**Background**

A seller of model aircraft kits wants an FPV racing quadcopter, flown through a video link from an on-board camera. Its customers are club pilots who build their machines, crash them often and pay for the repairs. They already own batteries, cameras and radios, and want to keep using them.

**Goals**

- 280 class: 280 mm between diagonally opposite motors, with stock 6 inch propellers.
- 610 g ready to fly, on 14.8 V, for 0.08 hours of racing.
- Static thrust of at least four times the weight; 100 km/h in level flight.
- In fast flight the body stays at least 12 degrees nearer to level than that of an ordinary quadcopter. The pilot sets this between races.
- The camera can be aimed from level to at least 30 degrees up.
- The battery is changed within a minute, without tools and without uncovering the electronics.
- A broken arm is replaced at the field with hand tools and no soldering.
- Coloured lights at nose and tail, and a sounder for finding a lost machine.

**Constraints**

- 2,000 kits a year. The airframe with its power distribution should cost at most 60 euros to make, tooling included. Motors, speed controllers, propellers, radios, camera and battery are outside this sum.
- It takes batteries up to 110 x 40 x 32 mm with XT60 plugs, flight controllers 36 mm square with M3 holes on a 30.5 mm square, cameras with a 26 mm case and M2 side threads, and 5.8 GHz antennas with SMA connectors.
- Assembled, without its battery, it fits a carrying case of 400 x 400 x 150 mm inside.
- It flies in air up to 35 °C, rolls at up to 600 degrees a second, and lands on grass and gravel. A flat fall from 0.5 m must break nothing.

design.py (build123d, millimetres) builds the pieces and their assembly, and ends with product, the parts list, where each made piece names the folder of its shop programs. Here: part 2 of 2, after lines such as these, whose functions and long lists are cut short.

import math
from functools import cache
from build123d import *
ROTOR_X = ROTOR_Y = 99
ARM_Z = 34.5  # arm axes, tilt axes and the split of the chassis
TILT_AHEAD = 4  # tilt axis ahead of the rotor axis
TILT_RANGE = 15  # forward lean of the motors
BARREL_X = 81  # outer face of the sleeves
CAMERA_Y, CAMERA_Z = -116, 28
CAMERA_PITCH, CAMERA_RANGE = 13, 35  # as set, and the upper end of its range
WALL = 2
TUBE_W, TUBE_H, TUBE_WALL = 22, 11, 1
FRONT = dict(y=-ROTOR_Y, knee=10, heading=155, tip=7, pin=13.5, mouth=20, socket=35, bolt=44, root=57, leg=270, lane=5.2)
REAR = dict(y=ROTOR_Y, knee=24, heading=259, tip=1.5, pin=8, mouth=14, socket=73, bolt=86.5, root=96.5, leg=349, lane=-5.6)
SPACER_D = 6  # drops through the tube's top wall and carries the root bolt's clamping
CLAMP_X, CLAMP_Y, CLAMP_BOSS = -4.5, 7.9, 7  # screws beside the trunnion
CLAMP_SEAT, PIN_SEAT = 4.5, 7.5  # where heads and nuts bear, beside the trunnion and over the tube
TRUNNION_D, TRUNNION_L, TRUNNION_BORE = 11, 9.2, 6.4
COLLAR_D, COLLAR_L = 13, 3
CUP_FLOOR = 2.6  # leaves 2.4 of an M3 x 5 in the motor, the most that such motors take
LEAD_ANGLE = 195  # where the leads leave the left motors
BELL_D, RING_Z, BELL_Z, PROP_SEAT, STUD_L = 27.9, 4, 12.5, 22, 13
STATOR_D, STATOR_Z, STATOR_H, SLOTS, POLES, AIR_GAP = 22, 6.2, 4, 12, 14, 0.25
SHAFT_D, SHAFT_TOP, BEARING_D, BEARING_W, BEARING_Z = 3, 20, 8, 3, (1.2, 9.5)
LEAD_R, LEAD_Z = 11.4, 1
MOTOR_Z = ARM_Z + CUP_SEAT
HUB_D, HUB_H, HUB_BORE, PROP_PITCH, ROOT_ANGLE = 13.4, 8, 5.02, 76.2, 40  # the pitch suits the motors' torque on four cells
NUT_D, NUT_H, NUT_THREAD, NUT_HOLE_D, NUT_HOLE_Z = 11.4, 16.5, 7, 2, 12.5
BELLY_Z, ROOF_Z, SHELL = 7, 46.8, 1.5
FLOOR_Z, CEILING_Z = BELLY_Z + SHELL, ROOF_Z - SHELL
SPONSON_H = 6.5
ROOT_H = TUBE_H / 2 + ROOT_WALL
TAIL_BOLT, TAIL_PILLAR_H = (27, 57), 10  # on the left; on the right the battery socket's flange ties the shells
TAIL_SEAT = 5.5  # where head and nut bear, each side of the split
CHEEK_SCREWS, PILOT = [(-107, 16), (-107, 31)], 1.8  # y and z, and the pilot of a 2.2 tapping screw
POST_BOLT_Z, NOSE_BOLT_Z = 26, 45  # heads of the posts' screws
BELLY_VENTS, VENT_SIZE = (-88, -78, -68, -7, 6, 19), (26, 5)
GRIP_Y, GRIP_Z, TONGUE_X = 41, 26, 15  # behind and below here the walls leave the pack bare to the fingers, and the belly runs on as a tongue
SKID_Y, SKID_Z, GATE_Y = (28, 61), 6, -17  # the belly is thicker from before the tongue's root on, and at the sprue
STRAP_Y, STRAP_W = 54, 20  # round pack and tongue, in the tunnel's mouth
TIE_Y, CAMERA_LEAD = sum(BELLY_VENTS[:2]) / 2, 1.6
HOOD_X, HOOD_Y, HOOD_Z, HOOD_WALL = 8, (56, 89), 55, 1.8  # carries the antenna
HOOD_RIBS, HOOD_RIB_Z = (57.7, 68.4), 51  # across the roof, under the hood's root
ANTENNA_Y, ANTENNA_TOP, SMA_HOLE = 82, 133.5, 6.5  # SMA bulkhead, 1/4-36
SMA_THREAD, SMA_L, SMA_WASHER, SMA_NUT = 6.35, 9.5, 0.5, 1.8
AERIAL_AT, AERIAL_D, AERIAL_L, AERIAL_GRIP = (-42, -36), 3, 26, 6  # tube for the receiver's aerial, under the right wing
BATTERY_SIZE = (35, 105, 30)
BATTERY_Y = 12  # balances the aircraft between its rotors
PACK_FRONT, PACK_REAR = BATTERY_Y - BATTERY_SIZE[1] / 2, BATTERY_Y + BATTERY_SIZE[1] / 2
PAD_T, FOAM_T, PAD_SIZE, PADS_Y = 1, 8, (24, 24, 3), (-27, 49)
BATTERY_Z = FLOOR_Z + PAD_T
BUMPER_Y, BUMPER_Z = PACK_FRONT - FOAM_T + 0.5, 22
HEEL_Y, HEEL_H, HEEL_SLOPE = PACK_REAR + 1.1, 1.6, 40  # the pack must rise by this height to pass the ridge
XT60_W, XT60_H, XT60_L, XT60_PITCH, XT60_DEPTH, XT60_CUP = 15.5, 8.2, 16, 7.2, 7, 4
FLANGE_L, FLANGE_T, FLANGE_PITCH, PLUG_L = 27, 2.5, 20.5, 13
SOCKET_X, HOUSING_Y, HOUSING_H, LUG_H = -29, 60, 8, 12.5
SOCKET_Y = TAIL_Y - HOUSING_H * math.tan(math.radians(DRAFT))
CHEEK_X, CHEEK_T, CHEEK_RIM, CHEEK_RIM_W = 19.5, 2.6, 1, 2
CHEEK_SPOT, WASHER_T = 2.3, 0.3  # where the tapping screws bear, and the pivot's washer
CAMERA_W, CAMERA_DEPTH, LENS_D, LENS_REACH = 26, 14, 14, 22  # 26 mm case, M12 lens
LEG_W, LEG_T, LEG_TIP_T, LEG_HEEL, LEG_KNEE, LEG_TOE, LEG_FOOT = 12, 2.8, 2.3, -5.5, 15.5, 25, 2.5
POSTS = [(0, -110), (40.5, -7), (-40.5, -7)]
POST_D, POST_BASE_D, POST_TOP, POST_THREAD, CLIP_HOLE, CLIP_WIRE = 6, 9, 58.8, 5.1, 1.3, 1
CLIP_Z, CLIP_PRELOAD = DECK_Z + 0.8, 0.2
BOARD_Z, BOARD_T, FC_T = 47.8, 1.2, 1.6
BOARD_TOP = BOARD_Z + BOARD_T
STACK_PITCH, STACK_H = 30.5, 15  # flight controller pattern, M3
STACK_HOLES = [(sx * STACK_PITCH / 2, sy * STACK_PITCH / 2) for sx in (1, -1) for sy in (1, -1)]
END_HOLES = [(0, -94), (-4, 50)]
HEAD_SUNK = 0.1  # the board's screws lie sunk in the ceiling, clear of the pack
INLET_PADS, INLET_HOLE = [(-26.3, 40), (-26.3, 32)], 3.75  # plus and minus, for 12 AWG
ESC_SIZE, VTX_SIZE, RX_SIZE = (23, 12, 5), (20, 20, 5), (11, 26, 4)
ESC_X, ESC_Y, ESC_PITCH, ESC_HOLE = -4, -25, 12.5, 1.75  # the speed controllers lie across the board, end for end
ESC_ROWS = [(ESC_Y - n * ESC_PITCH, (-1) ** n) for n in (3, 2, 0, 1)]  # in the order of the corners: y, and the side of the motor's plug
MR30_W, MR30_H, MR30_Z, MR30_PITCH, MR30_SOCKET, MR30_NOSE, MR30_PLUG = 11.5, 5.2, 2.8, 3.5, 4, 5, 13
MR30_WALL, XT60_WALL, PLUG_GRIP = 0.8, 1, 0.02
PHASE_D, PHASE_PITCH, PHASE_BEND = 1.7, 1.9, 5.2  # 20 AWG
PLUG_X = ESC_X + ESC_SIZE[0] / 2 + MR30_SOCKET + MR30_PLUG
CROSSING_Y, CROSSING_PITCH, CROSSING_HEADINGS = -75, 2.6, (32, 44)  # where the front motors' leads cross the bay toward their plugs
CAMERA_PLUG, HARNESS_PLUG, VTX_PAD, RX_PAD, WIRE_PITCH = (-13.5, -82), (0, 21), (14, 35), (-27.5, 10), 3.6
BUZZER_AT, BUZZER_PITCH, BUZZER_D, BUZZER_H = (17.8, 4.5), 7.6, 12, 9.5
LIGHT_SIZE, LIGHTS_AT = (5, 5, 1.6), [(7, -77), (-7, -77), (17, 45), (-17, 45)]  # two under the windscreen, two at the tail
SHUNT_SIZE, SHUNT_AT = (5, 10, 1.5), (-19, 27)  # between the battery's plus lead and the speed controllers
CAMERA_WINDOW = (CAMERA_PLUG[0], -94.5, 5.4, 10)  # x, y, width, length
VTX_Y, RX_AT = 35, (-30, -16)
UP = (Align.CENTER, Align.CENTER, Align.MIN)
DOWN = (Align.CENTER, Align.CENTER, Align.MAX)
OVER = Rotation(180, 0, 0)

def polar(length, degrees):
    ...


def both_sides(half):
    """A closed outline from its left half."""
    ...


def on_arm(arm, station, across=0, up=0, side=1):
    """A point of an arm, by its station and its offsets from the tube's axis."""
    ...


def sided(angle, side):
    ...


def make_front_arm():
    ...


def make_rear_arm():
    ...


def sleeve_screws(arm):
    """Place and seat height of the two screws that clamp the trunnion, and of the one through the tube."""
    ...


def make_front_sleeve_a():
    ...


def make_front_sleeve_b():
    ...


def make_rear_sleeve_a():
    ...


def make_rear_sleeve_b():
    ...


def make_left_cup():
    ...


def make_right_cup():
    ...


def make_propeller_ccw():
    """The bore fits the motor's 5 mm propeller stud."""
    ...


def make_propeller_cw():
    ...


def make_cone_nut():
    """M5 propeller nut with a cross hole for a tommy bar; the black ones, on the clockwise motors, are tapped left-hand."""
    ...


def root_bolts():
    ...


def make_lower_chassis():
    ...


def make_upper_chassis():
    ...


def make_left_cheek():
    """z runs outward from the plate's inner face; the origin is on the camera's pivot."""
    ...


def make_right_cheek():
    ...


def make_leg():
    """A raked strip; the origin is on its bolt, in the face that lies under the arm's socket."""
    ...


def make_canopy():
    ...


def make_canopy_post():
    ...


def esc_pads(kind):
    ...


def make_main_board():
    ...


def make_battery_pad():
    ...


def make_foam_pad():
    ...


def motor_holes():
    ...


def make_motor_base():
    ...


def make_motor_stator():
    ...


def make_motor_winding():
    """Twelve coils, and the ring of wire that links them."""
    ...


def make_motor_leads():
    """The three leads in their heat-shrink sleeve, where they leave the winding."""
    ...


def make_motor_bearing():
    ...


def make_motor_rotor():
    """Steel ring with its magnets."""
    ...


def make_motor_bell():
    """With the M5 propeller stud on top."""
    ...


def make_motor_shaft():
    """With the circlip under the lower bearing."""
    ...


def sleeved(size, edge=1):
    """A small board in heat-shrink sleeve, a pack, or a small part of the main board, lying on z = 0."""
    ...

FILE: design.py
def make_camera():
    """The origin is on the pivot; the lens looks along -y."""
    with BuildPart() as camera:
        Box(CAMERA_W, CAMERA_DEPTH, CAMERA_W)
        fillet(camera.edges().filter_by(Axis.Y), 2.5)
        with BuildSketch():
            front = -CAMERA_DEPTH / 2
            Polygon((0, front), (8, front), (7.5, front - 4), (6, front - 4), (6, front - 8), (LENS_D / 2, front - 8), (LENS_D / 2, -LENS_REACH + 0.6), (LENS_D / 2 - 0.6, -LENS_REACH),
                    (5.2, -LENS_REACH), (5.2, -LENS_REACH + 2.5), (0, -LENS_REACH + 2.5), align=None)
        revolve(axis=Axis.Y)
        with Locations(Plane.YZ.offset(CAMERA_W / 2), Plane.YZ.offset(-CAMERA_W / 2)):
            Cylinder(1, 8, mode=Mode.SUBTRACT)
    return camera.part


def make_camera_lens():
    with BuildPart() as lens:
        with BuildSketch():
            with BuildLine():
                Polyline((0, -LENS_REACH), (0, -LENS_REACH + 2.5), (5.2, -LENS_REACH + 2.5), (5.2, -LENS_REACH + 1.5))
                RadiusArc((5.2, -LENS_REACH + 1.5), (0, -LENS_REACH), 10)
            make_face()
        revolve(axis=Axis.Y)
    return lens.part


def make_flight_controller():
    with BuildPart() as board:
        with BuildSketch():
            RectangleRounded(36, 36, 2.7)
            with Locations(*STACK_HOLES):
                Circle(1.6, mode=Mode.SUBTRACT)
        extrude(amount=FC_T)
        with Locations((0, 0, FC_T)):
            Box(4, 4, 1, align=UP)  # gyroscope and accelerometer
            with Locations((0, -9)):
                Box(8, 8, 1.4, align=UP)  # processor
            with Locations((15.5, 0)):
                Box(5, 7.5, 2.6, align=UP)  # USB socket
            with Locations((0, 15.8)):
                Box(13, 4.3, 2.9, align=UP)  # harness socket
    return board.part


def make_buzzer():
    """Its pins go down through the main board."""
    with BuildPart() as buzzer:
        Cylinder(BUZZER_D / 2, BUZZER_H, align=UP)
        with Locations((0, 0, BUZZER_H)):
            Hole(1, 2)
        with GridLocations(0, BUZZER_PITCH, 1, 2):
            Cylinder(0.3, BOARD_T + 1, align=DOWN)
    return buzzer.part


def make_standoff():
    with BuildPart() as standoff:
        with BuildSketch():
            RegularPolygon(2.75, 6, major_radius=False, rotation=30)
            Circle(1.5, mode=Mode.SUBTRACT)
        extrude(amount=STACK_H)
    return standoff.part


def keyed(width, height, inset=0):
    """Section of a power plug: two corners are cut off, so that it goes in one way only."""
    w, h = width / 2 - inset, height / 2 - inset
    return both_sides([(w, -h), (w, h - 1.5), (w - 1.5, h)])


def make_speed_controller():
    """With an MR30 socket for the motor on its +x end."""
    end = ESC_SIZE[0] / 2
    with BuildPart() as esc:
        add(sleeved(ESC_SIZE))
        for start, length, inset in ((end - 1, MR30_SOCKET + 1, 0), (end + MR30_SOCKET, MR30_NOSE, MR30_WALL)):
            with BuildSketch(Plane.YZ.offset(start)), Locations((0, MR30_Z)):
                Polygon(*keyed(MR30_W, MR30_H, inset), align=None)
            extrude(amount=length, dir=(1, 0, 0))
    return esc.part


def make_motor_plug():
    """MR30; the origin lies in the middle of its mouth."""
    with BuildPart() as plug:
        for length, inset, mode in ((MR30_PLUG, 0, Mode.ADD), (MR30_NOSE + 0.3, MR30_WALL + PLUG_GRIP, Mode.SUBTRACT)):
            with BuildSketch(Plane.YZ):
                Polygon(*keyed(MR30_W, MR30_H, inset), align=None)
            extrude(amount=length, dir=(1, 0, 0), mode=mode)
    return plug.part


def make_battery_socket():
    """XT60E-M; the origin lies in the middle of its flange's back, and its mouth looks along y."""
    with BuildPart() as socket:
        with BuildSketch(Plane.XZ):
            SlotOverall(FLANGE_L, XT60_H, 90)
            with GridLocations(0, FLANGE_PITCH, 1, 2):
                Circle(1.3, mode=Mode.SUBTRACT)
        extrude(amount=-FLANGE_T)
        with BuildSketch(Plane.XZ):
            Polygon(*keyed(XT60_H, XT60_W), align=None)
        extrude(amount=XT60_L - FLANGE_T, dir=(0, -1, 0))
        with BuildSketch(Plane.XZ.offset(XT60_L - FLANGE_T)), GridLocations(0, XT60_PITCH, 1, 2):  # solder cups
            Circle(2.1)
        extrude(amount=XT60_CUP)
        with BuildSketch(Plane.XZ.offset(-FLANGE_T)):
            Polygon(*keyed(XT60_H, XT60_W, XT60_WALL), align=None)
        extrude(amount=XT60_DEPTH, dir=(0, -1, 0), mode=Mode.SUBTRACT)
    return socket.part


def make_battery_plug():
    """XT60 female; the origin lies in the middle of its shoulder."""
    with BuildPart() as plug:
        for length, inset, way in ((PLUG_L, 0, 1), (XT60_DEPTH - 0.3, XT60_WALL - PLUG_GRIP, -1)):
            with BuildSketch(Plane.XZ):
                Polygon(*keyed(XT60_H, XT60_W, inset), align=None)
            extrude(amount=length, dir=(0, way, 0))
    return plug.part


def make_battery_strap():
    """Drawn tight round the pack and the tongue."""
    half, top = BATTERY_SIZE[0] / 2, BATTERY_Z + BATTERY_SIZE[2]
    with BuildSketch() as held:
        Polygon(*both_sides([(TONGUE_X, SKID_Z), (half, BATTERY_Z + 1.7), (half, top)]), align=None)
        fillet(held.vertices().group_by(Axis.Y)[-1], 2.5)
    with BuildPart() as strap:
        with BuildSketch(Plane.XZ):
            add(held.sketch)
            offset(amount=1)
            add(held.sketch, mode=Mode.SUBTRACT)
        extrude(amount=STRAP_W / 2, both=True)
    return strap.part


def make_cable_tie():
    """Closed round the web between two vents of the belly and the camera's lead."""
    web, high = BELLY_VENTS[1] - BELLY_VENTS[0] - VENT_SIZE[1], SHELL + CAMERA_LEAD
    with BuildPart() as tie:
        with BuildSketch(Plane.YZ), Locations((0, high / 2)):
            RectangleRounded(web + 2, high + 2, 1.1)
            Rectangle(web, high, mode=Mode.SUBTRACT)
        extrude(amount=1.25, both=True)
        with BuildSketch(Plane.XY.offset(high + 0.5)):  # the head, with the slot that the tail is cut off in
            RectangleRounded(4.7, 5, 1)
            Rectangle(3.1, 2, mode=Mode.SUBTRACT)
            Rectangle(2.5, 1)
        extrude(amount=3.6)
    return tie.part


def make_antenna_socket():
    """Right-angle SMA bulkhead jack; its shoulder lies on z = 0."""
    with BuildPart() as jack:
        Box(7, 7, 6.5, align=DOWN)
        Cylinder(SMA_THREAD / 2, SMA_L, align=UP)
        with Locations((0, -4, -2.2)):
            Cylinder(1.5, 8, rotation=(90, 0, 0))
    return jack.part


def make_antenna_nut():
    return nut(SMA_THREAD, 8, SMA_NUT)


def make_antenna():
    height = ANTENNA_TOP - HOOD_Z - SMA_WASHER - SMA_NUT
    with BuildPart() as rod:
        with BuildSketch(Plane.XZ) as half:
            Polygon((SMA_THREAD / 2, 0), (4.4, 0), (4.4, 20), (4.2, 21), (3.5, height), (0, height), (0, 6.5), (SMA_THREAD / 2, 6.5), align=None)
            fillet(half.vertices().sort_by_distance((3.5, height, 0))[0], 3)
        revolve(axis=Axis.Z)
    return rod.part


def make_body_clip():
    """Its straight leg runs along x through the post, which stands on the origin; the bowed leg presses on the post."""
    hug = POST_D / 2 + CLIP_WIRE / 2 - CLIP_PRELOAD
    with BuildPart() as clip:
        with BuildLine() as wire:
            Line((12, 0), (-7, 0))
            Spline((-7, 0), (-13, -1.8), (-15.5, 1), (-12.5, 3.4), (-6.5, 1.6), polar(hug, 135), tangents=((-1, 0), (1, 1)))
            CenterArc((0, 0), hug, 135, -90)
            Spline(polar(hug, 45), (5, 1.6), (7.5, 3), tangents=((1, -1), (1, 1)))
        with BuildSketch(Plane.YZ.offset(12)):
            Circle(CLIP_WIRE / 2)
        sweep(path=wire.line)
    return clip.part


# Bought: screws and nuts


def screw(d, length, head_d, head_h, form="cap"):
    with BuildPart() as part:
        Cylinder(d / 2, length, align=DOWN)
        if form == "countersunk":
            Cone(d / 2, head_d / 2, head_h, align=DOWN)
        else:
            Cylinder(head_d / 2, head_h, align=UP)
            fillet(part.edges().group_by(Axis.Z)[-1], 0.2 if form == "cap" else 0.75 * head_h)
        with BuildSketch(Plane.XY.offset(0 if form == "countersunk" else head_h)):
            RegularPolygon(0.35 * d, 6, major_radius=False)
        extrude(amount=-0.55 * head_h, mode=Mode.SUBTRACT)
    return part.part


def nut(d, flats, height):
    with BuildPart() as part:
        with BuildSketch():
            RegularPolygon(flats / 2, 6, major_radius=False)
            Circle(d / 2, mode=Mode.SUBTRACT)
        extrude(amount=height)
    return part.part


def ring(bore, outside, height):
    """A washer, a spacer or a tube."""
    with BuildPart() as part:
        Cylinder(outside / 2, height, align=UP)
        Hole(bore / 2)
    return part.part


# Where things stand. Corners in the order front left, front right, rear left, rear right: arm, side, blade angle, clockwise
CORNERS = [(FRONT, 1, 37, True), (FRONT, -1, 152, False), (REAR, 1, 62, False), (REAR, -1, 128, True)]

if __name__ == "__main__":
    def along(arm, side, station, up=0):
        return Location(on_arm(arm, station, 0, up, side), sided(arm["heading"], side))

    def sleeve_at(arm, side):
        return Location((side * BARREL_X, arm["y"] - TILT_AHEAD, ARM_Z), (0, 0 if side > 0 else 180, 0))

    cups = [Location((side * ROTOR_X, arm["y"], ARM_Z)) for arm, side, _, _ in CORNERS]
    stators = [Location((side * ROTOR_X, arm["y"], MOTOR_Z), sided(LEAD_ANGLE, side) - 135) for arm, side, _, _ in CORNERS]
    rotors = [Location((side * ROTOR_X, arm["y"], MOTOR_Z), angle) for arm, side, angle, _ in CORNERS]
    hubs = [at * Pos(0, 0, PROP_SEAT) for at in rotors]
    clamps = [(Pos(side * (BARREL_X + x), arm["y"] - TILT_AHEAD + y, ARM_Z), seat) for arm, side, _, _ in CORNERS for (x, y), seat in sleeve_screws(arm)]
    legs = [Location(on_arm(arm, arm["bolt"], 0, -ROOT_H, side), sided(arm["leg"], side)) for arm, side, _, _ in CORNERS]
    camera_at = Location((0, CAMERA_Y, CAMERA_Z), (-CAMERA_PITCH, 0, 0))
    cheek_at = [Location(Plane.YZ.offset(side * CHEEK_X).shift_origin((side * CHEEK_X, CAMERA_Y, CAMERA_Z))) for side in (1, -1)]
    pivots = [Location((side * (CHEEK_X + CHEEK_T), CAMERA_Y, CAMERA_Z), (0, side * 90, 0)) for side in (1, -1)]
    posts = [Location((x, y, ROOF_Z), -90 if x else -6) for x, y in POSTS]
    escs = [Location((way * ESC_X, row, BOARD_TOP), sided(0, way)) for row, way in ESC_ROWS]
    socket_at = Location((SOCKET_X, SOCKET_Y, ARM_Z))
    xt60_at = socket_at * Rot(0, 180, 0)  # an XT60 has minus at its cut corners: they point down, and plus is the upper pole
    stack_top = BOARD_TOP + STACK_H

    front_arm, rear_arm, left_cup, right_cup = make_front_arm(), make_rear_arm(), make_left_cup(), make_right_cup()
    front_a, front_b, rear_a, rear_b = make_front_sleeve_a(), make_front_sleeve_b(), make_rear_sleeve_a(), make_rear_sleeve_b()
    prop_cw, prop_ccw, cone_nut, leg, post, clip = make_propeller_cw(), make_propeller_ccw(), make_cone_nut(), make_leg(), make_canopy_post(), make_body_clip()
    base, stator, winding, leads, bearing = make_motor_base(), make_motor_stator(), make_motor_winding(), make_motor_leads(), make_motor_bearing()
    rotor, bell, shaft, esc, standoff = make_motor_rotor(), make_motor_bell(), make_motor_shaft(), make_speed_controller(), make_standoff()
    motor_plug, battery_pad, foam_pad, light = make_motor_plug(), make_battery_pad(), make_foam_pad(), sleeved(LIGHT_SIZE, 0.3)
    m2x18, m2x12, m2_nut, tapping = screw(2, 18, 3.8, 2), screw(2, 12, 3.8, 2), nut(2, 4, 2.2), screw(2.2, 8, 4.2, 1.8, "button")
    m3x25, m3x16, m3x8, m3x6, m3x5 = (screw(3, length, 5.7, 1.65, "button") for length in (25, 16, 8, 6, 5))
    m3x10, lock_nut, board_nut = screw(3, 10, 6.7, 1.86, "countersunk"), nut(3, 5.5, 4), nut(3, 5.5, 2.4)
    washer, spacer = ring(2.2, 5, WASHER_T), ring(3.2, SPACER_D, TUBE_H - TUBE_WALL)

    assembly = Compound(children=[
        Location((0, 0, 0)) * make_lower_chassis(),  # Lower chassis-1
        Location((0, 0, 0)) * make_upper_chassis(),  # Upper chassis-1
        Location((0, 0, 0)) * make_canopy(),  # Canopy-1
        *[at * post for at in posts],  # Canopy post
        *[at * Pos(0, 0, CLIP_Z - ROOF_Z - 0.15) * clip for at in posts],  # Body clip
        cheek_at[0] * make_left_cheek(),  # Left cheek-1
        cheek_at[1] * make_right_cheek(),  # Right cheek-1
        *[at * leg for at in legs],  # Leg
        *[along(FRONT, side, FRONT["tip"]) * front_arm for side in (1, -1)],  # Front arm
        *[along(REAR, side, REAR["tip"]) * rear_arm for side in (1, -1)],  # Rear arm
        *[sleeve_at(FRONT, side) * front_a for side in (1, -1)],  # Front sleeve A
        *[sleeve_at(FRONT, side) * front_b for side in (1, -1)],  # Front sleeve B
        *[sleeve_at(REAR, side) * rear_a for side in (1, -1)],  # Rear sleeve A
        *[sleeve_at(REAR, side) * rear_b for side in (1, -1)],  # Rear sleeve B
        *[at * left_cup for at in cups[0::2]],  # Left motor cup
        *[at * right_cup for at in cups[1::2]],  # Right motor cup
        *[at * base for at in stators],  # Motor base
        *[at * stator for at in stators],  # Motor stator
        *[at * winding for at in stators],  # Motor winding
        *[at * leads for at in stators],  # Motor leads
        *[at * Pos(0, 0, z) * bearing for at in stators for z in BEARING_Z],  # Motor bearing
        *[at * rotor for at in rotors],  # Motor rotor
        *[at * Rot(0, 0, 12) * bell for at in rotors],  # Motor bell
        *[at * shaft for at in rotors],  # Motor shaft
        *[hubs[k] * prop_cw for k in (0, 3)],  # Propeller CW
        *[hubs[k] * prop_ccw for k in (1, 2)],  # Propeller CCW
        *[hubs[k] * Pos(0, 0, HUB_H) * cone_nut for k in (0, 3)],  # Black cone nut
        *[hubs[k] * Pos(0, 0, HUB_H) * Rot(0, 0, -40) * cone_nut for k in (1, 2)],  # Red cone nut
        *[at * esc for at in escs],  # Speed controller
        *[at * Pos(ESC_SIZE[0] / 2 + MR30_SOCKET, 0, MR30_Z) * motor_plug for at in escs],  # Motor plug
        *[along(arm, side, arm["bolt"], TUBE_WALL - TUBE_H / 2) * spacer for arm, side, _, _ in CORNERS],  # Root spacer
        camera_at * make_camera(),  # Camera-1
        camera_at * make_camera_lens(),  # Camera lens-1
        Location((0, 0, BOARD_Z)) * make_main_board(),  # Main board-1
        xt60_at * make_battery_socket(),  # Battery socket-1
        xt60_at * Pos(0, FLANGE_T) * make_battery_plug(),  # Battery plug-1
        *[Location((x, y, BOARD_TOP)) * standoff for x, y in STACK_HOLES],  # Standoff
        Location((0, 0, stack_top)) * make_flight_controller(),  # Flight controller-1
        Location((0, VTX_Y, BOARD_TOP)) * sleeved(VTX_SIZE),  # Video transmitter-1
        Location((*SHUNT_AT, BOARD_TOP)) * sleeved(SHUNT_SIZE, 0.2),  # Current shunt-1
        Location((*BUZZER_AT, BOARD_TOP)) * make_buzzer(),  # Buzzer-1
        *[Location((x, y, BOARD_TOP)) * light for x, y in LIGHTS_AT],  # Light
        Location((*RX_AT, ARM_Z + SPONSON_H)) * sleeved(RX_SIZE),  # Receiver-1
        Location((*AERIAL_AT, ARM_Z - AERIAL_L)) * ring(AERIAL_D - 1.2, AERIAL_D, AERIAL_L),  # Aerial tube-1
        Location((0, ANTENNA_Y, HOOD_Z - WALL)) * make_antenna_socket(),  # Antenna socket-1
        Location((0, ANTENNA_Y, HOOD_Z)) * ring(SMA_HOLE, 10, SMA_WASHER),  # Antenna washer-1
        Location((0, ANTENNA_Y, HOOD_Z + SMA_WASHER)) * make_antenna_nut(),  # Antenna nut-1
        Location((0, ANTENNA_Y, HOOD_Z + SMA_WASHER + SMA_NUT)) * make_antenna(),  # Antenna-1
        *[Location((0, y, FLOOR_Z)) * battery_pad for y in PADS_Y],  # Battery pad
        Location((0, BUMPER_Y, BUMPER_Z), (-90, 0, 0)) * foam_pad,  # Foam pad-1
        Location((0, PADS_Y[0], CEILING_Z - FOAM_T)) * foam_pad,  # Foam pad-2
        Location((0, BATTERY_Y, BATTERY_Z)) * sleeved(BATTERY_SIZE, 2.5),  # Battery-1
        Location((0, STRAP_Y, 0)) * make_battery_strap(),  # Battery strap-1
        *[at * Pos(0, 0, seat) * m2x18 for at, seat in clamps if seat == PIN_SEAT],  # Sleeve screw
        *[at * Pos(0, 0, seat) * m2x12 for at, seat in clamps if seat == CLAMP_SEAT],  # Tilt clamp screw
        *[at * Pos(0, 0, -seat) * OVER * m2_nut for at, seat in clamps],  # Sleeve nut
        *[at * Pos(hole) * Pos(0, 0, -CUP_FLOOR) * OVER * m3x5 for at in stators for hole in motor_holes()],  # Motor screw
        *[Location((x, y, ARM_Z + ROOT_H)) * m3x25 for x, y in root_bolts()],  # Chassis screw
        *[Location((x, y, POST_BOLT_Z)) * OVER * m3x25 for x, y in POSTS[1:]],  # Chassis screw
        Location((*TAIL_BOLT, ARM_Z + TAIL_SEAT)) * m3x16,  # Tail screw-1
        *[at * Pos(0, 0, -LEG_T) * OVER * lock_nut for at in legs],  # Lock nut
        Location((*TAIL_BOLT, ARM_Z - TAIL_SEAT), 30) * OVER * lock_nut,  # Lock nut-5
        *[Location((x, y, BOARD_TOP), 30) * board_nut for x, y in END_HOLES],  # Board nut
        Location((*POSTS[0], NOSE_BOLT_Z)) * OVER * m3x6,  # Short screw-1
        *[Location((x, y, stack_top + FC_T)) * m3x8 for x, y in STACK_HOLES],  # Stack screw
        *[Location((x, y, CEILING_Z + HEAD_SUNK)) * OVER * m3x10 for x, y in STACK_HOLES + END_HOLES],  # Board screw
        *[Location((s * (CHEEK_X + CHEEK_SPOT), y, z), (0, s * 90, 0)) * tapping for s in (1, -1) for y, z in CHEEK_SCREWS],  # Cheek screw
        *[socket_at * Location((0, FLANGE_T, way * FLANGE_PITCH / 2), (-90, 0, 0)) * tapping for way in (1, -1)],  # Socket screw
        *[at * washer for at in pivots],  # Plain washer
        *[at * Pos(0, 0, WASHER_T) * m2x12 for at in pivots],  # Camera screw
        Location((0, TIE_Y, BELLY_Z)) * make_cable_tie(),  # Cable tie-1
    ])

    NAMES = ["front left", "front right", "rear left", "rear right"]
    MOTOR = "outrunner motor, 22 x 4 stator, 12 slots, 14 poles, 2300 KV, sensorless, with conical bell and M5 stud, left-hand on the clockwise pair"
    CAMERA = "FPV camera, 700 TV lines, 26 mm case, 5 V 0.1 A"
    TUBE = "flat oval carbon fibre tube 22 x 11 x 1, twill, supplied cut to {:g} and drilled"

    def moulded(folder, finish="black plastic", material="PA6-GF30"):
        return {"folder": folder, "material": material, "finish": finish}

    def thread(male, d, pitch, start, end):
        return {"male": male, "d": d, "pitch": pitch, "from": list(start), "to": list(end)}

    def copies(name, *numbers):
        return [f"{name}-{n}" for n in numbers]

    def run_of(name, k, each):
        return copies(name, *range(each * k + 1, each * k + each + 1))

    cup_of = ["Left motor cup-1", "Right motor cup-1", "Left motor cup-2", "Right motor cup-2"]
    tube_of = ["Front arm-1", "Front arm-2", "Rear arm-1", "Rear arm-2"]
    upper_of = ["Front sleeve A-1", "Front sleeve B-2", "Rear sleeve A-1", "Rear sleeve B-2"]
    lower_of = ["Front sleeve B-1", "Front sleeve A-2", "Rear sleeve B-1", "Rear sleeve A-2"]
    prop_of = ["Propeller CW-1", "Propeller CCW-1", "Propeller CCW-2", "Propeller CW-2"]
    nut_of = ["Black cone nut-1", "Red cone nut-1", "Red cone nut-2", "Black cone nut-2"]
    fixed_of = [[f"Motor {part}-{k + 1}" for part in ("base", "stator", "winding", "leads")] + run_of("Motor bearing", k, 2) for k in range(4)]
    turning_of = [[f"Motor {part}-{k + 1}" for part in ("rotor", "bell", "shaft")] for k in range(4)]

    def put(what, way, travel):
        return {"put": what if isinstance(what, list) else [what], "from": list(way), "travel": travel}

    ABOVE, BELOW, FORWARD, BACK = (0, 0, 1), (0, 0, -1), (0, -1, 0), (0, 1, 0)

    def bolted(held, way, bolt):
        """One gripper holds the pieces in their place while the screw is driven from the other side."""
        return [*[put(copy, way, 30) for copy in held], put(bolt, [-c for c in way], 35)]

    def arm_steps(k):
        name, bolts = NAMES[k], [*run_of("Tilt clamp screw", k, 2), f"Sleeve screw-{k + 1}"]
        return [
            {"group": f"{name} pod", "steps": [{"put": [cup_of[k]]}, put(fixed_of[k] + turning_of[k], ABOVE, 20), put(run_of("Motor screw", k, 4), BELOW, 20)]},
            {"group": f"{name} arm", "steps": [{"put": [lower_of[k]]}, put(tube_of[k], ABOVE, 20), put(f"@{name} pod", ABOVE, 25), put(upper_of[k], ABOVE, 60),
                                               *[step for held, bolt in zip(run_of("Sleeve nut", k, 3), bolts) for step in bolted([held], BELOW, bolt)]]},
        ]

    def cheek_steps(k, cheek, side):
        return [put(cheek, (side, 0, 0), 40), put(run_of("Cheek screw", k, 2), (side, 0, 0), 15)]

    def pivot_steps(k, side):
        return [put(f"{name}-{k + 1}", (side, 0, 0), 15) for name in ("Plain washer", "Camera screw")]

    def cable(d, colour, *points):
        return {"d": d, "finish": f"{colour} rubber", "through": [[body, list(at), list(Vector(way).normalized())] for body, at, way in points]}

    def bow(start, way, end):
        """A lead that leaves start along way and reaches end in one arc."""
        chord = (Vector(end) - Vector(start)).normalized()
        return [("frame", start, way), ("frame", end, 2 * chord.dot(Vector(way)) * chord - Vector(way))]

    def phase_leads(k):
        """From the winding down the cup's well, through trunnion, sleeve and tube, clear of pegs and spacer, and up through the sponson to the plug.
        The front motors' leads cross the bay, one set over the other."""
        (arm, side, _, _), (row, way) = CORNERS[k], ESC_ROWS[k]
        pod, inward, rootward = f"{NAMES[k]} pod", (-side, 0, 0), polar(1, sided(arm["heading"], side))
        x, riser, plug_z = ROTOR_X - LEAD_R + 0.3, way * (PLUG_X + PHASE_BEND), BOARD_TOP + MR30_Z
        for n in (-1, 0, 1):
            y, contact, up = arm["y"] - TILT_AHEAD + n * PHASE_PITCH, row + n * MR30_PITCH, n * PHASE_PITCH
            if arm is FRONT:
                z, bend = ARM_Z + way * 2.5, []
                run = [("frame", (0, CROSSING_Y + n * CROSSING_PITCH, z), polar(1, sided(CROSSING_HEADINGS[k], way))), ("frame", (way * PLUG_X, contact, z), (way, 0, 0))]
            else:
                z, bend = ARM_Z + up, [("frame", (side * (BARREL_X - arm["knee"] + 1.2), arm["y"] - TILT_AHEAD, ARM_Z + up), inward)]
                run = [("frame", (riser, contact + PHASE_BEND, z), FORWARD)]
            yield cable(PHASE_D, "black", (pod, (side * x, y, MOTOR_Z + LEAD_Z), BELOW), (pod, (side * x, y, ARM_Z + 6), BELOW), (pod, (side * (x - 6), y, ARM_Z), inward),
                        (pod, (side * (BARREL_X - TRUNNION_L - COLLAR_L), y, ARM_Z), inward), *bend,
                        *[("frame", on_arm(arm, arm[station], arm["lane"], up, side), rootward) for station in ("pin", "root")], *run,
                        *[("frame", (riser, contact, height), ABOVE) for height in (z + PHASE_BEND, plug_z - PHASE_BEND)], ("frame", (way * PLUG_X, contact, plug_z), (-way, 0, 0)))

    def esc_leads(k):
        """From the speed controller's other end down into the main board."""
        way = ESC_ROWS[k][1]
        for kind, d, colour, height in (("plus", 2.1, "red", 3.8), ("minus", 2.1, "black", 3.8), ("signal", 1, "white", 3)):
            x, y = esc_pads(kind)[k]
            yield cable(d, colour, *bow((way * (ESC_X - ESC_SIZE[0] / 2), y, BOARD_TOP + height), (-way, 0, 0), (x, y, BOARD_TOP)))

    def battery_leads(pole, colour, inlet):
        """From the pack's rear face round to its plug, and from the socket's cup up into the main board."""
        z, loop, plug_end = ARM_Z + pole * XT60_PITCH / 2, 12.5, SOCKET_Y + FLANGE_T + PLUG_L
        yield cable(4, colour, ("frame", (SOCKET_X + 2 * loop, PACK_REAR, z - 4), BACK), ("frame", (SOCKET_X + 2 * loop, plug_end, z), BACK),
                    ("frame", (SOCKET_X + loop, plug_end + loop, z), (-1, 0, 0)), ("frame", (SOCKET_X, plug_end, z), FORWARD))
        yield cable(4, colour, *bow((SOCKET_X, SOCKET_Y + FLANGE_T - XT60_L - XT60_CUP, z), FORWARD, (*inlet, BOARD_Z)))

    camera_back, camera_riser = (camera_at * Pos(9.5, CAMERA_DEPTH / 2, 2)).position, CAMERA_WINDOW[:2]
    receiver_z = ARM_Z + SPONSON_H + 3

    # Rails: battery 14.8 V, by two 12 AWG leads, the XT60 at the tail and two more leads to the main board's planes.
    #   The flight controller reads the shunt in the plus plane and holds the current to 30 A lasting and 60 A in bursts.
    #   The XT60 is the stop: it lies in the open and is pulled out aft with one hand; the radio's failsafe disarms.
    #   As is usual on racers, the pack and the motors' rail have no fuse or cut-off: the pack is charged outside, and the buzzer warns when it runs low.
    #   5 V, 2 A, from the board's step-down converter behind a 2 A fuse: flight controller, receiver, LEDs and buzzer.
    #   Filtered 14.8 V, 0.1 A, behind a 0.5 A fuse: video transmitter. Filtered 5 V, 0.1 A: camera.
    # Each motor: three 20 AWG leads and a keyed MR30 plug to its speed controller, which holds the current to 20 A and has two 18 AWG leads and a signal pair.
    #   The controllers lie on the main board, whose copper takes their heat to the air that runs from the nose to the tail under the canopy.
    # Flight controller: one flat eleven-way harness with supply, battery sense, current sense, four motor signals, LED data, buzzer and the receiver's line.
    # Camera: three cores and a keyed JST-SH plug. Video transmitter and receiver: three cores each, soldered. No brakes or encoders.
    # Antenna: coaxial lead from the transmitter. Receiver's aerial: coaxial lead down its tube, outside the chassis and below the board's copper.
    cables = [
        *[lead for k in range(4) for lead in (*phase_leads(k), *esc_leads(k))],
        *battery_leads(1, "red", INLET_PADS[0]),
        *battery_leads(-1, "black", INLET_PADS[1]),
        cable(1, "grey", ("frame", (*HARNESS_PLUG, BOARD_TOP + 4.3), ABOVE), *bow((*HARNESS_PLUG, stack_top - 0.2), ABOVE, (0, 17.9, stack_top + 3.1))),
        cable(CAMERA_LEAD, "yellow", ("camera", camera_back, (0, math.cos(math.radians(CAMERA_PITCH)), -math.sin(math.radians(CAMERA_PITCH)))),
              ("frame", (10.5, TIE_Y - 9, 15), (0, 1, -0.8)), *[("frame", (x, TIE_Y, FLOOR_Z + CAMERA_LEAD / 2), (-1, 0, 0)) for x in (2.5, -2.5)],
              ("frame", (*camera_riser, 25), ABOVE), *bow((*camera_riser, BOARD_TOP - 3.5), ABOVE, (CAMERA_PLUG[0], camera_riser[1] + 5, BOARD_TOP + 1.5)),
              ("frame", (CAMERA_PLUG[0], CAMERA_PLUG[1] - 2.6, BOARD_TOP + 1.5), BACK)),
        cable(1.2, "yellow", *bow((VTX_SIZE[0] / 2, VTX_Y, BOARD_TOP + 4), (1, 0, 0), (*VTX_PAD, BOARD_TOP))),
        *[cable(1, colour, ("frame", (x, RX_AT[1] + RX_SIZE[1] / 2, receiver_z), BACK), *bow((x, y - 4.5, receiver_z), BACK, (RX_PAD[0], y, BOARD_Z)))
          for n, colour in enumerate(("black", "red", "orange")) for x, y in [(RX_PAD[0] - 1.2 * n, RX_PAD[1] + (n - 1) * WIRE_PITCH)]],
        cable(1.1, "grey", *bow((RX_AT[0] - 3, RX_AT[1] - RX_SIZE[1] / 2, receiver_z), FORWARD, (AERIAL_AT[0] + 4, AERIAL_AT[1] + 1, receiver_z)),
              *[("frame", (*AERIAL_AT, z), BELOW) for z in (receiver_z - 4.5, ARM_Z - AERIAL_L + 0.5)]),
        cable(1.8, "grey", *[("frame", (0, y, BOARD_TOP + VTX_SIZE[2] + 0.9), BACK) for y in (VTX_Y + 5, VTX_Y + VTX_SIZE[1] / 2)],
              ("frame", (0, HOOD_RIBS[1], HOOD_RIB_Z + 1.3), (0, 1, -0.3)), ("frame", (0, ANTENNA_Y - 8, HOOD_Z - WALL - 2.2), (0, 1, -0.1))),
    ]

    product = {
        "name": "FPV racing quadcopter",
        "yearly": 2000,
        "balances": True,
        "pieces": {
            "Lower chassis": moulded("lower_chassis"),
            "Upper chassis": moulded("upper_chassis"),
            "Canopy": {"folder": "canopy", "material": "PC", "finish": "#e0141e paint"},  # masked at the windscreen and over each tail light, which stay clear
            "Canopy post": {"folder": "canopy_post", "material": "aluminium 6061-T6", "finish": "black anodised", "threads": [thread(False, 3, 0.5, (0, 0, 0), (0, 0, POST_THREAD))]},
            "Left cheek": moulded("left_cheek"),
            "Right cheek": moulded("right_cheek"),
            "Leg": moulded("leg", material="PA6"),
            "Front sleeve A": moulded("front_sleeve_a"),
            "Front sleeve B": moulded("front_sleeve_b"),
            "Rear sleeve A": moulded("rear_sleeve_a"),
            "Rear sleeve B": moulded("rear_sleeve_b"),
            "Left motor cup": moulded("left_cup"),
            "Right motor cup": moulded("right_cup"),
            "Main board": {"folder": "main_board", "material": "FR4", "finish": "black plastic"},  # black solder mask
            "Battery pad": {"folder": "battery_pad", "material": "rubber", "finish": "black rubber"},
            "Foam pad": {"folder": "foam_pad", "material": "foam", "finish": "black rubber"},
            "Front arm": {"bought": TUBE.format(FRONT["root"] - FRONT["tip"]), "material": "carbon fibre", "finish": "#38383a plastic", "grams": 4},
            "Rear arm": {"bought": TUBE.format(REAR["root"] - REAR["tip"]), "material": "carbon fibre", "finish": "#38383a plastic", "grams": 7.8},
            "Propeller CW": {"bought": "propeller 6 x 3, clockwise, 5 mm bore, balanced", "material": "PA6-GF30", "finish": "#a2a6aa plastic", "grams": 3.4},
            "Propeller CCW": {"bought": "propeller 6 x 3, anticlockwise, 5 mm bore, balanced", "material": "PA6-GF30", "finish": "white plastic", "grams": 3.4},
            "Black cone nut": {"bought": "cone propeller nut M5, left-hand", "material": "aluminium 6061-T6", "finish": "black anodised", "grams": 1.9,
                               "threads": [thread(False, 5, 0.8, (0, 0, 0), (0, 0, NUT_THREAD))]},
            "Red cone nut": {"bought": "cone propeller nut M5", "material": "aluminium 6061-T6", "finish": "red anodised", "grams": 1.9,
                             "threads": [thread(False, 5, 0.8, (0, 0, 0), (0, 0, NUT_THREAD))]},
            "Motor base": {"bought": MOTOR, "material": "aluminium 7075", "finish": "black anodised", "grams": 3,
                           "threads": [thread(False, 3, 0.5, hole, hole + Vector(0, 0, 3)) for hole in motor_holes()]},
            "Motor stator": {"bought": MOTOR, "material": "electrical steel", "finish": "steel", "grams": 4.7},
            "Motor winding": {"bought": MOTOR, "material": "copper", "finish": "copper", "grams": 4.2},
            "Motor leads": {"bought": MOTOR, "material": "copper in silicone", "finish": "black rubber", "grams": 0.3},
            "Motor bearing": {"bought": MOTOR, "material": "bearing steel", "finish": "steel", "grams": 0.7},

            "Motor rotor": {"bought": MOTOR, "material": "steel with neodymium magnets", "finish": "blackened steel", "grams": 9},
            "Motor bell": {"bought": MOTOR, "material": "aluminium 7075", "finish": "red anodised", "grams": 4.7,
                           "threads": [thread(True, 5, 0.8, (0, 0, PROP_SEAT + STUD_L - 7.5), (0, 0, PROP_SEAT + STUD_L))]},
            "Motor shaft": {"bought": MOTOR, "material": "hardened steel", "finish": "steel", "grams": 1.2},
            "Speed controller": {"bought": "brushless speed controller 20 A, 25 A burst, with current limiter, 2 to 4 cells, sensorless, MR30 socket, in heat-shrink sleeve",
                                 "material": "FR4", "finish": "blue plastic", "grams": 7},
            "Motor plug": {"bought": "MR30 plug, three poles, 15 A, 30 A burst", "material": "PA6", "finish": "yellow plastic", "grams": 1},
            "Camera": {"bought": CAMERA, "material": "ABS", "finish": "black plastic", "grams": 11,  # its threads are brass inserts
                       "threads": [thread(False, 2, 0.4, (s * CAMERA_W / 2, 0, 0), (s * (CAMERA_W / 2 - 4), 0, 0)) for s in (1, -1)]},
            "Camera lens": {"bought": CAMERA, "material": "glass", "finish": "chrome", "grams": 1},  # coated glass
            "Flight controller": {"bought": "flight controller 36 x 36 with gyroscope, accelerometer and current limit, 5 V 0.2 A", "material": "FR4", "finish": "green plastic", "grams": 7},
            "Standoff": {"bought": "nylon hexagon spacer M3 x 15, tapped through", "material": "PA6", "finish": "black plastic", "grams": 0.35,
                         "threads": [thread(False, 3, 0.5, (0, 0, 0), (0, 0, STACK_H))]},
            "Video transmitter": {"bought": "video transmitter 5.8 GHz 25 mW, 7 to 24 V 0.1 A, in heat-shrink sleeve", "material": "FR4", "finish": "black plastic", "grams": 5},
            "Current shunt": {"bought": "current shunt 0.2 milliohm, 3 W, 10 x 5", "material": "copper", "finish": "copper", "grams": 0.6},
            "Buzzer": {"bought": "buzzer 12 x 9.5, pins 7.6 apart, 5 V 0.03 A", "material": "PA6", "finish": "black plastic", "grams": 1.6},
            "Light": {"bought": "colour LED with built-in driver, 5 x 5, 5 V 0.06 A", "material": "PA6", "finish": "white plastic", "grams": 0.1},
            "Receiver": {"bought": "radio receiver 2.4 GHz with failsafe, 5 V 0.1 A, in heat-shrink sleeve", "material": "FR4", "finish": "grey plastic", "grams": 3},
            "Aerial tube": {"bought": "aerial tube 3 x 1.8, cut to 26", "material": "HDPE", "finish": "black plastic", "grams": 0.1},
            "Antenna socket": {"bought": "SMA bulkhead jack, right angle", "material": "brass", "finish": "gold", "grams": 3.5,
                               "threads": [thread(True, SMA_THREAD, 0.706, (0, 0, 0), (0, 0, SMA_L))]},
            "Antenna washer": {"bought": "toothed lock washer 6.5 x 10 for an SMA jack", "material": "phosphor bronze", "finish": "gold", "grams": 0.2},
            "Antenna nut": {"bought": "SMA panel nut 1/4-36", "material": "brass", "finish": "gold", "grams": 0.4,
                            "threads": [thread(False, SMA_THREAD, 0.706, (0, 0, 0), (0, 0, SMA_NUT))]},
            "Antenna": {"bought": "rod antenna 5.8 GHz, SMA", "material": "TPE", "finish": "black plastic", "grams": 7,  # its thread is that of a brass plug
                        "threads": [thread(False, SMA_THREAD, 0.706, (0, 0, 0), (0, 0, 6.5))]},
            "Battery": {"bought": "lithium polymer battery 4S 14.8 V 1.8 Ah 26.6 Wh 65C", "material": "lithium polymer", "finish": "dark grey plastic", "grams": 200},
            "Battery plug": {"bought": "XT60 plug, female", "material": "PA6", "finish": "yellow plastic", "grams": 3.5},
            "Battery socket": {"bought": "XT60E-M panel socket", "material": "PA6", "finish": "yellow plastic", "grams": 5},
            "Battery strap": {"bought": "hook-and-loop strap 20 x 200", "material": "fabric", "finish": "black fabric", "grams": 3},
            "Body clip": {"bought": "body clip, 1 mm spring wire, for a 6 mm post", "material": "spring steel", "finish": "blackened steel", "grams": 0.35, "flexible": True},
            "Sleeve screw": {"bought": "ISO4762 M2x18", "finish": "blackened steel"},
            "Tilt clamp screw": {"bought": "ISO4762 M2x12", "finish": "blackened steel"},
            "Sleeve nut": {"bought": "ISO10511 M2", "finish": "blackened steel"},
            "Motor screw": {"bought": "ISO7380 M3x5", "finish": "blackened steel"},
            "Chassis screw": {"bought": "ISO7380 M3x25", "finish": "blackened steel"},
            "Tail screw": {"bought": "ISO7380 M3x16", "finish": "blackened steel"},
            "Root spacer": {"bought": "aluminium round spacer M3 x 10, plain, outside 6", "material": "aluminium 6061-T6", "finish": "aluminium", "grams": 0.55},
            "Lock nut": {"bought": "ISO10511 M3", "finish": "blackened steel"},
            "Short screw": {"bought": "ISO7380 M3x6", "finish": "blackened steel"},
            "Stack screw": {"bought": "nylon button-head screw M3 x 8", "material": "PA6", "finish": "black plastic", "grams": 0.1,
                            "threads": [thread(True, 3, 0.5, (0, 0, 0), (0, 0, -8))]},
            # The board and the stack are held by nylon, which can't bridge the battery's planes.
            "Board screw": {"bought": "nylon countersunk screw M3 x 10", "material": "PA6", "finish": "black plastic", "grams": 0.1,
                            "threads": [thread(True, 3, 0.5, (0, 0, -2), (0, 0, -10))]},
            "Board nut": {"bought": "nylon hexagon nut M3", "material": "PA6", "finish": "black plastic", "grams": 0.05, "threads": [thread(False, 3, 0.5, (0, 0, 0), (0, 0, 2.4))]},
            "Cheek screw": {"bought": "TAPPING 2.2x8", "finish": "blackened steel"},
            "Socket screw": {"bought": "TAPPING 2.2x8", "finish": "blackened steel"},
            "Plain washer": {"bought": "ISO7089 M2", "finish": "blackened steel"},
            "Cable tie": {"bought": "cable tie 2.5 x 100, nylon, 80 N", "material": "PA6", "finish": "black plastic", "grams": 0.1, "flexible": True},
            "Camera screw": {"bought": "ISO4762 M2x12", "finish": "blackened steel"},
        },
        "bodies": {
            "frame": ["Lower chassis-1"],
            **{f"{name} pod": [cup_of[k], *fixed_of[k], *run_of("Motor screw", k, 4)] for k, name in enumerate(NAMES)},
            **{f"{name} propeller": [*turning_of[k], prop_of[k], nut_of[k]] for k, name in enumerate(NAMES)},
            "camera": ["Camera-1", "Camera lens-1", "Camera screw-1", "Camera screw-2"],
        },
        "joins": [
            *[[f"Speed controller-{k}", "Main board-1", "glue"] for k in (1, 2, 3, 4)],  # heat-conducting tape
            *[[f"Motor plug-{k}", f"Speed controller-{k}", "press"] for k in (1, 2, 3, 4)],  # held by its sprung contacts and pulled by hand
            *[[f"Body clip-{k}", f"Canopy post-{k}", "clamp"] for k in (1, 2, 3)],
            ["Battery plug-1", "Battery socket-1", "press"],  # held by its sprung contacts and pulled by hand
            ["Video transmitter-1", "Main board-1", "glue"],  # double-sided tape
            *[[copy, "Main board-1", "glue"] for copy in ("Current shunt-1", "Buzzer-1", *copies("Light", 1, 2, 3, 4))],  # soldered
            ["Receiver-1", "Upper chassis-1", "glue"],  # double-sided tape
            ["Aerial tube-1", "Lower chassis-1", "press"],
            *[[copy, "Lower chassis-1", "glue"] for copy in ("Battery pad-1", "Battery pad-2", "Foam pad-1")],
            ["Foam pad-2", "Upper chassis-1", "glue"],
            *[["Battery strap-1", copy, "tie"] for copy in ("Lower chassis-1", "Battery-1")],  # pulled tight and closed by its hooks under the tongue
            ["Cable tie-1", "Lower chassis-1", "tie"],
        ],
        "joints": [
            *[{"name": f"{name} tilt", "type": "hinge", "on": "frame", "moves": f"{name} pod", "at": [side * (BARREL_X + CLAMP_X), arm["y"] - TILT_AHEAD, ARM_Z], "axis": [1, 0, 0],
               "range": [0, TILT_RANGE], "holds_by": [upper_of[k], cup_of[k]]} for k, (name, (arm, side, _, _)) in enumerate(zip(NAMES, CORNERS))],
            *[{"name": f"{name} rotor", "type": "hinge", "on": f"{name} pod", "moves": f"{name} propeller", "at": [side * ROTOR_X, arm["y"], MOTOR_Z + STATOR_Z],
               "axis": [0, 0, -1 if clockwise else 1]} for name, (arm, side, _, clockwise) in zip(NAMES, CORNERS)],
            {"name": "camera pitch", "type": "hinge", "on": "frame", "moves": "camera", "at": [0, CAMERA_Y, CAMERA_Z], "axis": [-1, 0, 0],
             "range": [-CAMERA_PITCH, CAMERA_RANGE - CAMERA_PITCH], "holds_by": ["Left cheek-1", "Camera-1"]},
        ],
        "stops": [
            *[{"joint": f"{name} tilt", "at": at, "between": [cup_of[k], half[k]]} for k, name in enumerate(NAMES) for at, half in ((0, upper_of), (TILT_RANGE, lower_of))],
            *[{"joint": "camera pitch", "at": at, "between": ["Camera-1", "Lower chassis-1"]} for at in (-CAMERA_PITCH, CAMERA_RANGE - CAMERA_PITCH)],
        ],
        # 2300 rpm a volt gives 4.15 mN m an ampere: 12 A lasting, and 20 A at the speed controllers' current limit.
        # These propellers hover on 0.015 N m at 10,000 rpm. They take the peak torque at 24,000 rpm, where each lifts 9 N, and unload to 26,000 rpm in fast flight.
        "drives": [{"joint": f"{name} rotor", "by": [f"Motor stator-{k + 1}", f"Motor rotor-{k + 1}"], "rated": 0.05, "peak": 0.08, "speed": 156000} for k, name in enumerate(NAMES)],
        "cables": cables,
        # Each motor's leads are threaded through its cup, get their plug, and pass the tube before the arm is closed. Everything else is soldered on the top alone.
        # The motors' and the camera's plugs are pushed up through their windows as the top comes down. The steps of wiring are left out
        "order": [
            {"put": ["Lower chassis-1"]},
            put(copies("Battery pad", 1, 2), ABOVE, 30),
            {"put": ["Foam pad-1"], "path": [[0, 5, 0], [0, 0, 30]]},
            put("Aerial tube-1", ABOVE, 30),
            *cheek_steps(0, "Left cheek-1", 1),
            put(["Camera-1", "Camera lens-1"], FORWARD, 40),
            *pivot_steps(0, 1),
            *cheek_steps(1, "Right cheek-1", -1),
            *pivot_steps(1, -1),
            {"put": ["Cable tie-1"], "in_place": "tied"},
            *[step for k in range(4) for step in arm_steps(k)],
            *[put(f"@{name} arm", ABOVE, 30) for name in NAMES],
            put(copies("Root spacer", 1, 2, 3, 4), ABOVE, 15),
            {"group": "board", "steps": [{"put": ["Main board-1"]}, put(["Current shunt-1", "Buzzer-1", *copies("Light", 1, 2, 3, 4)], ABOVE, 10),
                                         put([*copies("Speed controller", 1, 2, 3, 4), "Video transmitter-1"], ABOVE, 10)]},
            {"group": "top", "steps": [
                {"put": ["Upper chassis-1"]},
                put("Foam pad-2", BELOW, 20),
                put("Receiver-1", ABOVE, 20),
                put("@board", ABOVE, 20),
                *[step for k, held in enumerate(copies("Standoff", 1, 2, 3, 4) + copies("Board nut", 1, 2), 1) for step in bolted([held], ABOVE, f"Board screw-{k}")],
                put("Flight controller-1", ABOVE, 10),
                put(copies("Stack screw", 1, 2, 3, 4), ABOVE, 10),
                *bolted(["Canopy post-1"], ABOVE, "Short screw-1"),
                put("Battery socket-1", BACK, 25),
                put("Socket screw-1", BACK, 15),
                put("Antenna socket-1", BELOW, 25),
                put("Antenna washer-1", ABOVE, 15),
                put("Antenna nut-1", ABOVE, 15)]},
            put("@top", ABOVE, 60),
            *[step for k in (1, 2, 3, 4) for step in bolted([f"Leg-{k}", f"Lock nut-{k}"], BELOW, f"Chassis screw-{k}")],
            *bolted(["Lock nut-5"], BELOW, "Tail screw-1"),
            put("Socket screw-2", BACK, 15),
            *[step for k in (2, 3) for step in bolted([f"Canopy post-{k}"], ABOVE, f"Chassis screw-{k + 3}")],
            *[{"put": [f"Motor plug-{k + 1}"], "path": [[way * (MR30_NOSE + 1), 0, 0], [0, 0, 10]]} for k, (_, way) in enumerate(ESC_ROWS)],
            put("Canopy-1", ABOVE, 60),
            *[put(f"Body clip-{k + 1}", polar(-1, at.orientation.Z), 18) for k, at in enumerate(posts)],
            put("Antenna-1", ABOVE, 15),
            put(prop_of, ABOVE, 20),
            put(nut_of, ABOVE, 15),
            # Before each flight, with the canopy on: the pack slides in over the ridge, the strap goes over its end, and its plug goes in last.
            {"put": ["Battery-1"], "path": [[0, 0, HEEL_H + 0.1], [0, 145, 0]]},
            put("Battery strap-1", BACK, 50),
            put("Battery plug-1", BACK, 20),
        ],
        "show": [
            {"move": {"camera pitch": 17, **{f"{name} tilt": TILT_RANGE for name in NAMES}}, "seconds": 1.2},
            {"move": {f"{name} rotor": 720 for name in NAMES}, "seconds": 1.3},
            {"move": {f"{name} rotor": 4320 for name in NAMES}, "seconds": 2.5, "steady": True},
            {"move": {"camera pitch": 0, **{f"{name} tilt": 0 for name in NAMES}}, "seconds": 1},
        ],
        "spec": {"grams": 610, "volts": 14.8, "run_hours": 0.08},
    }
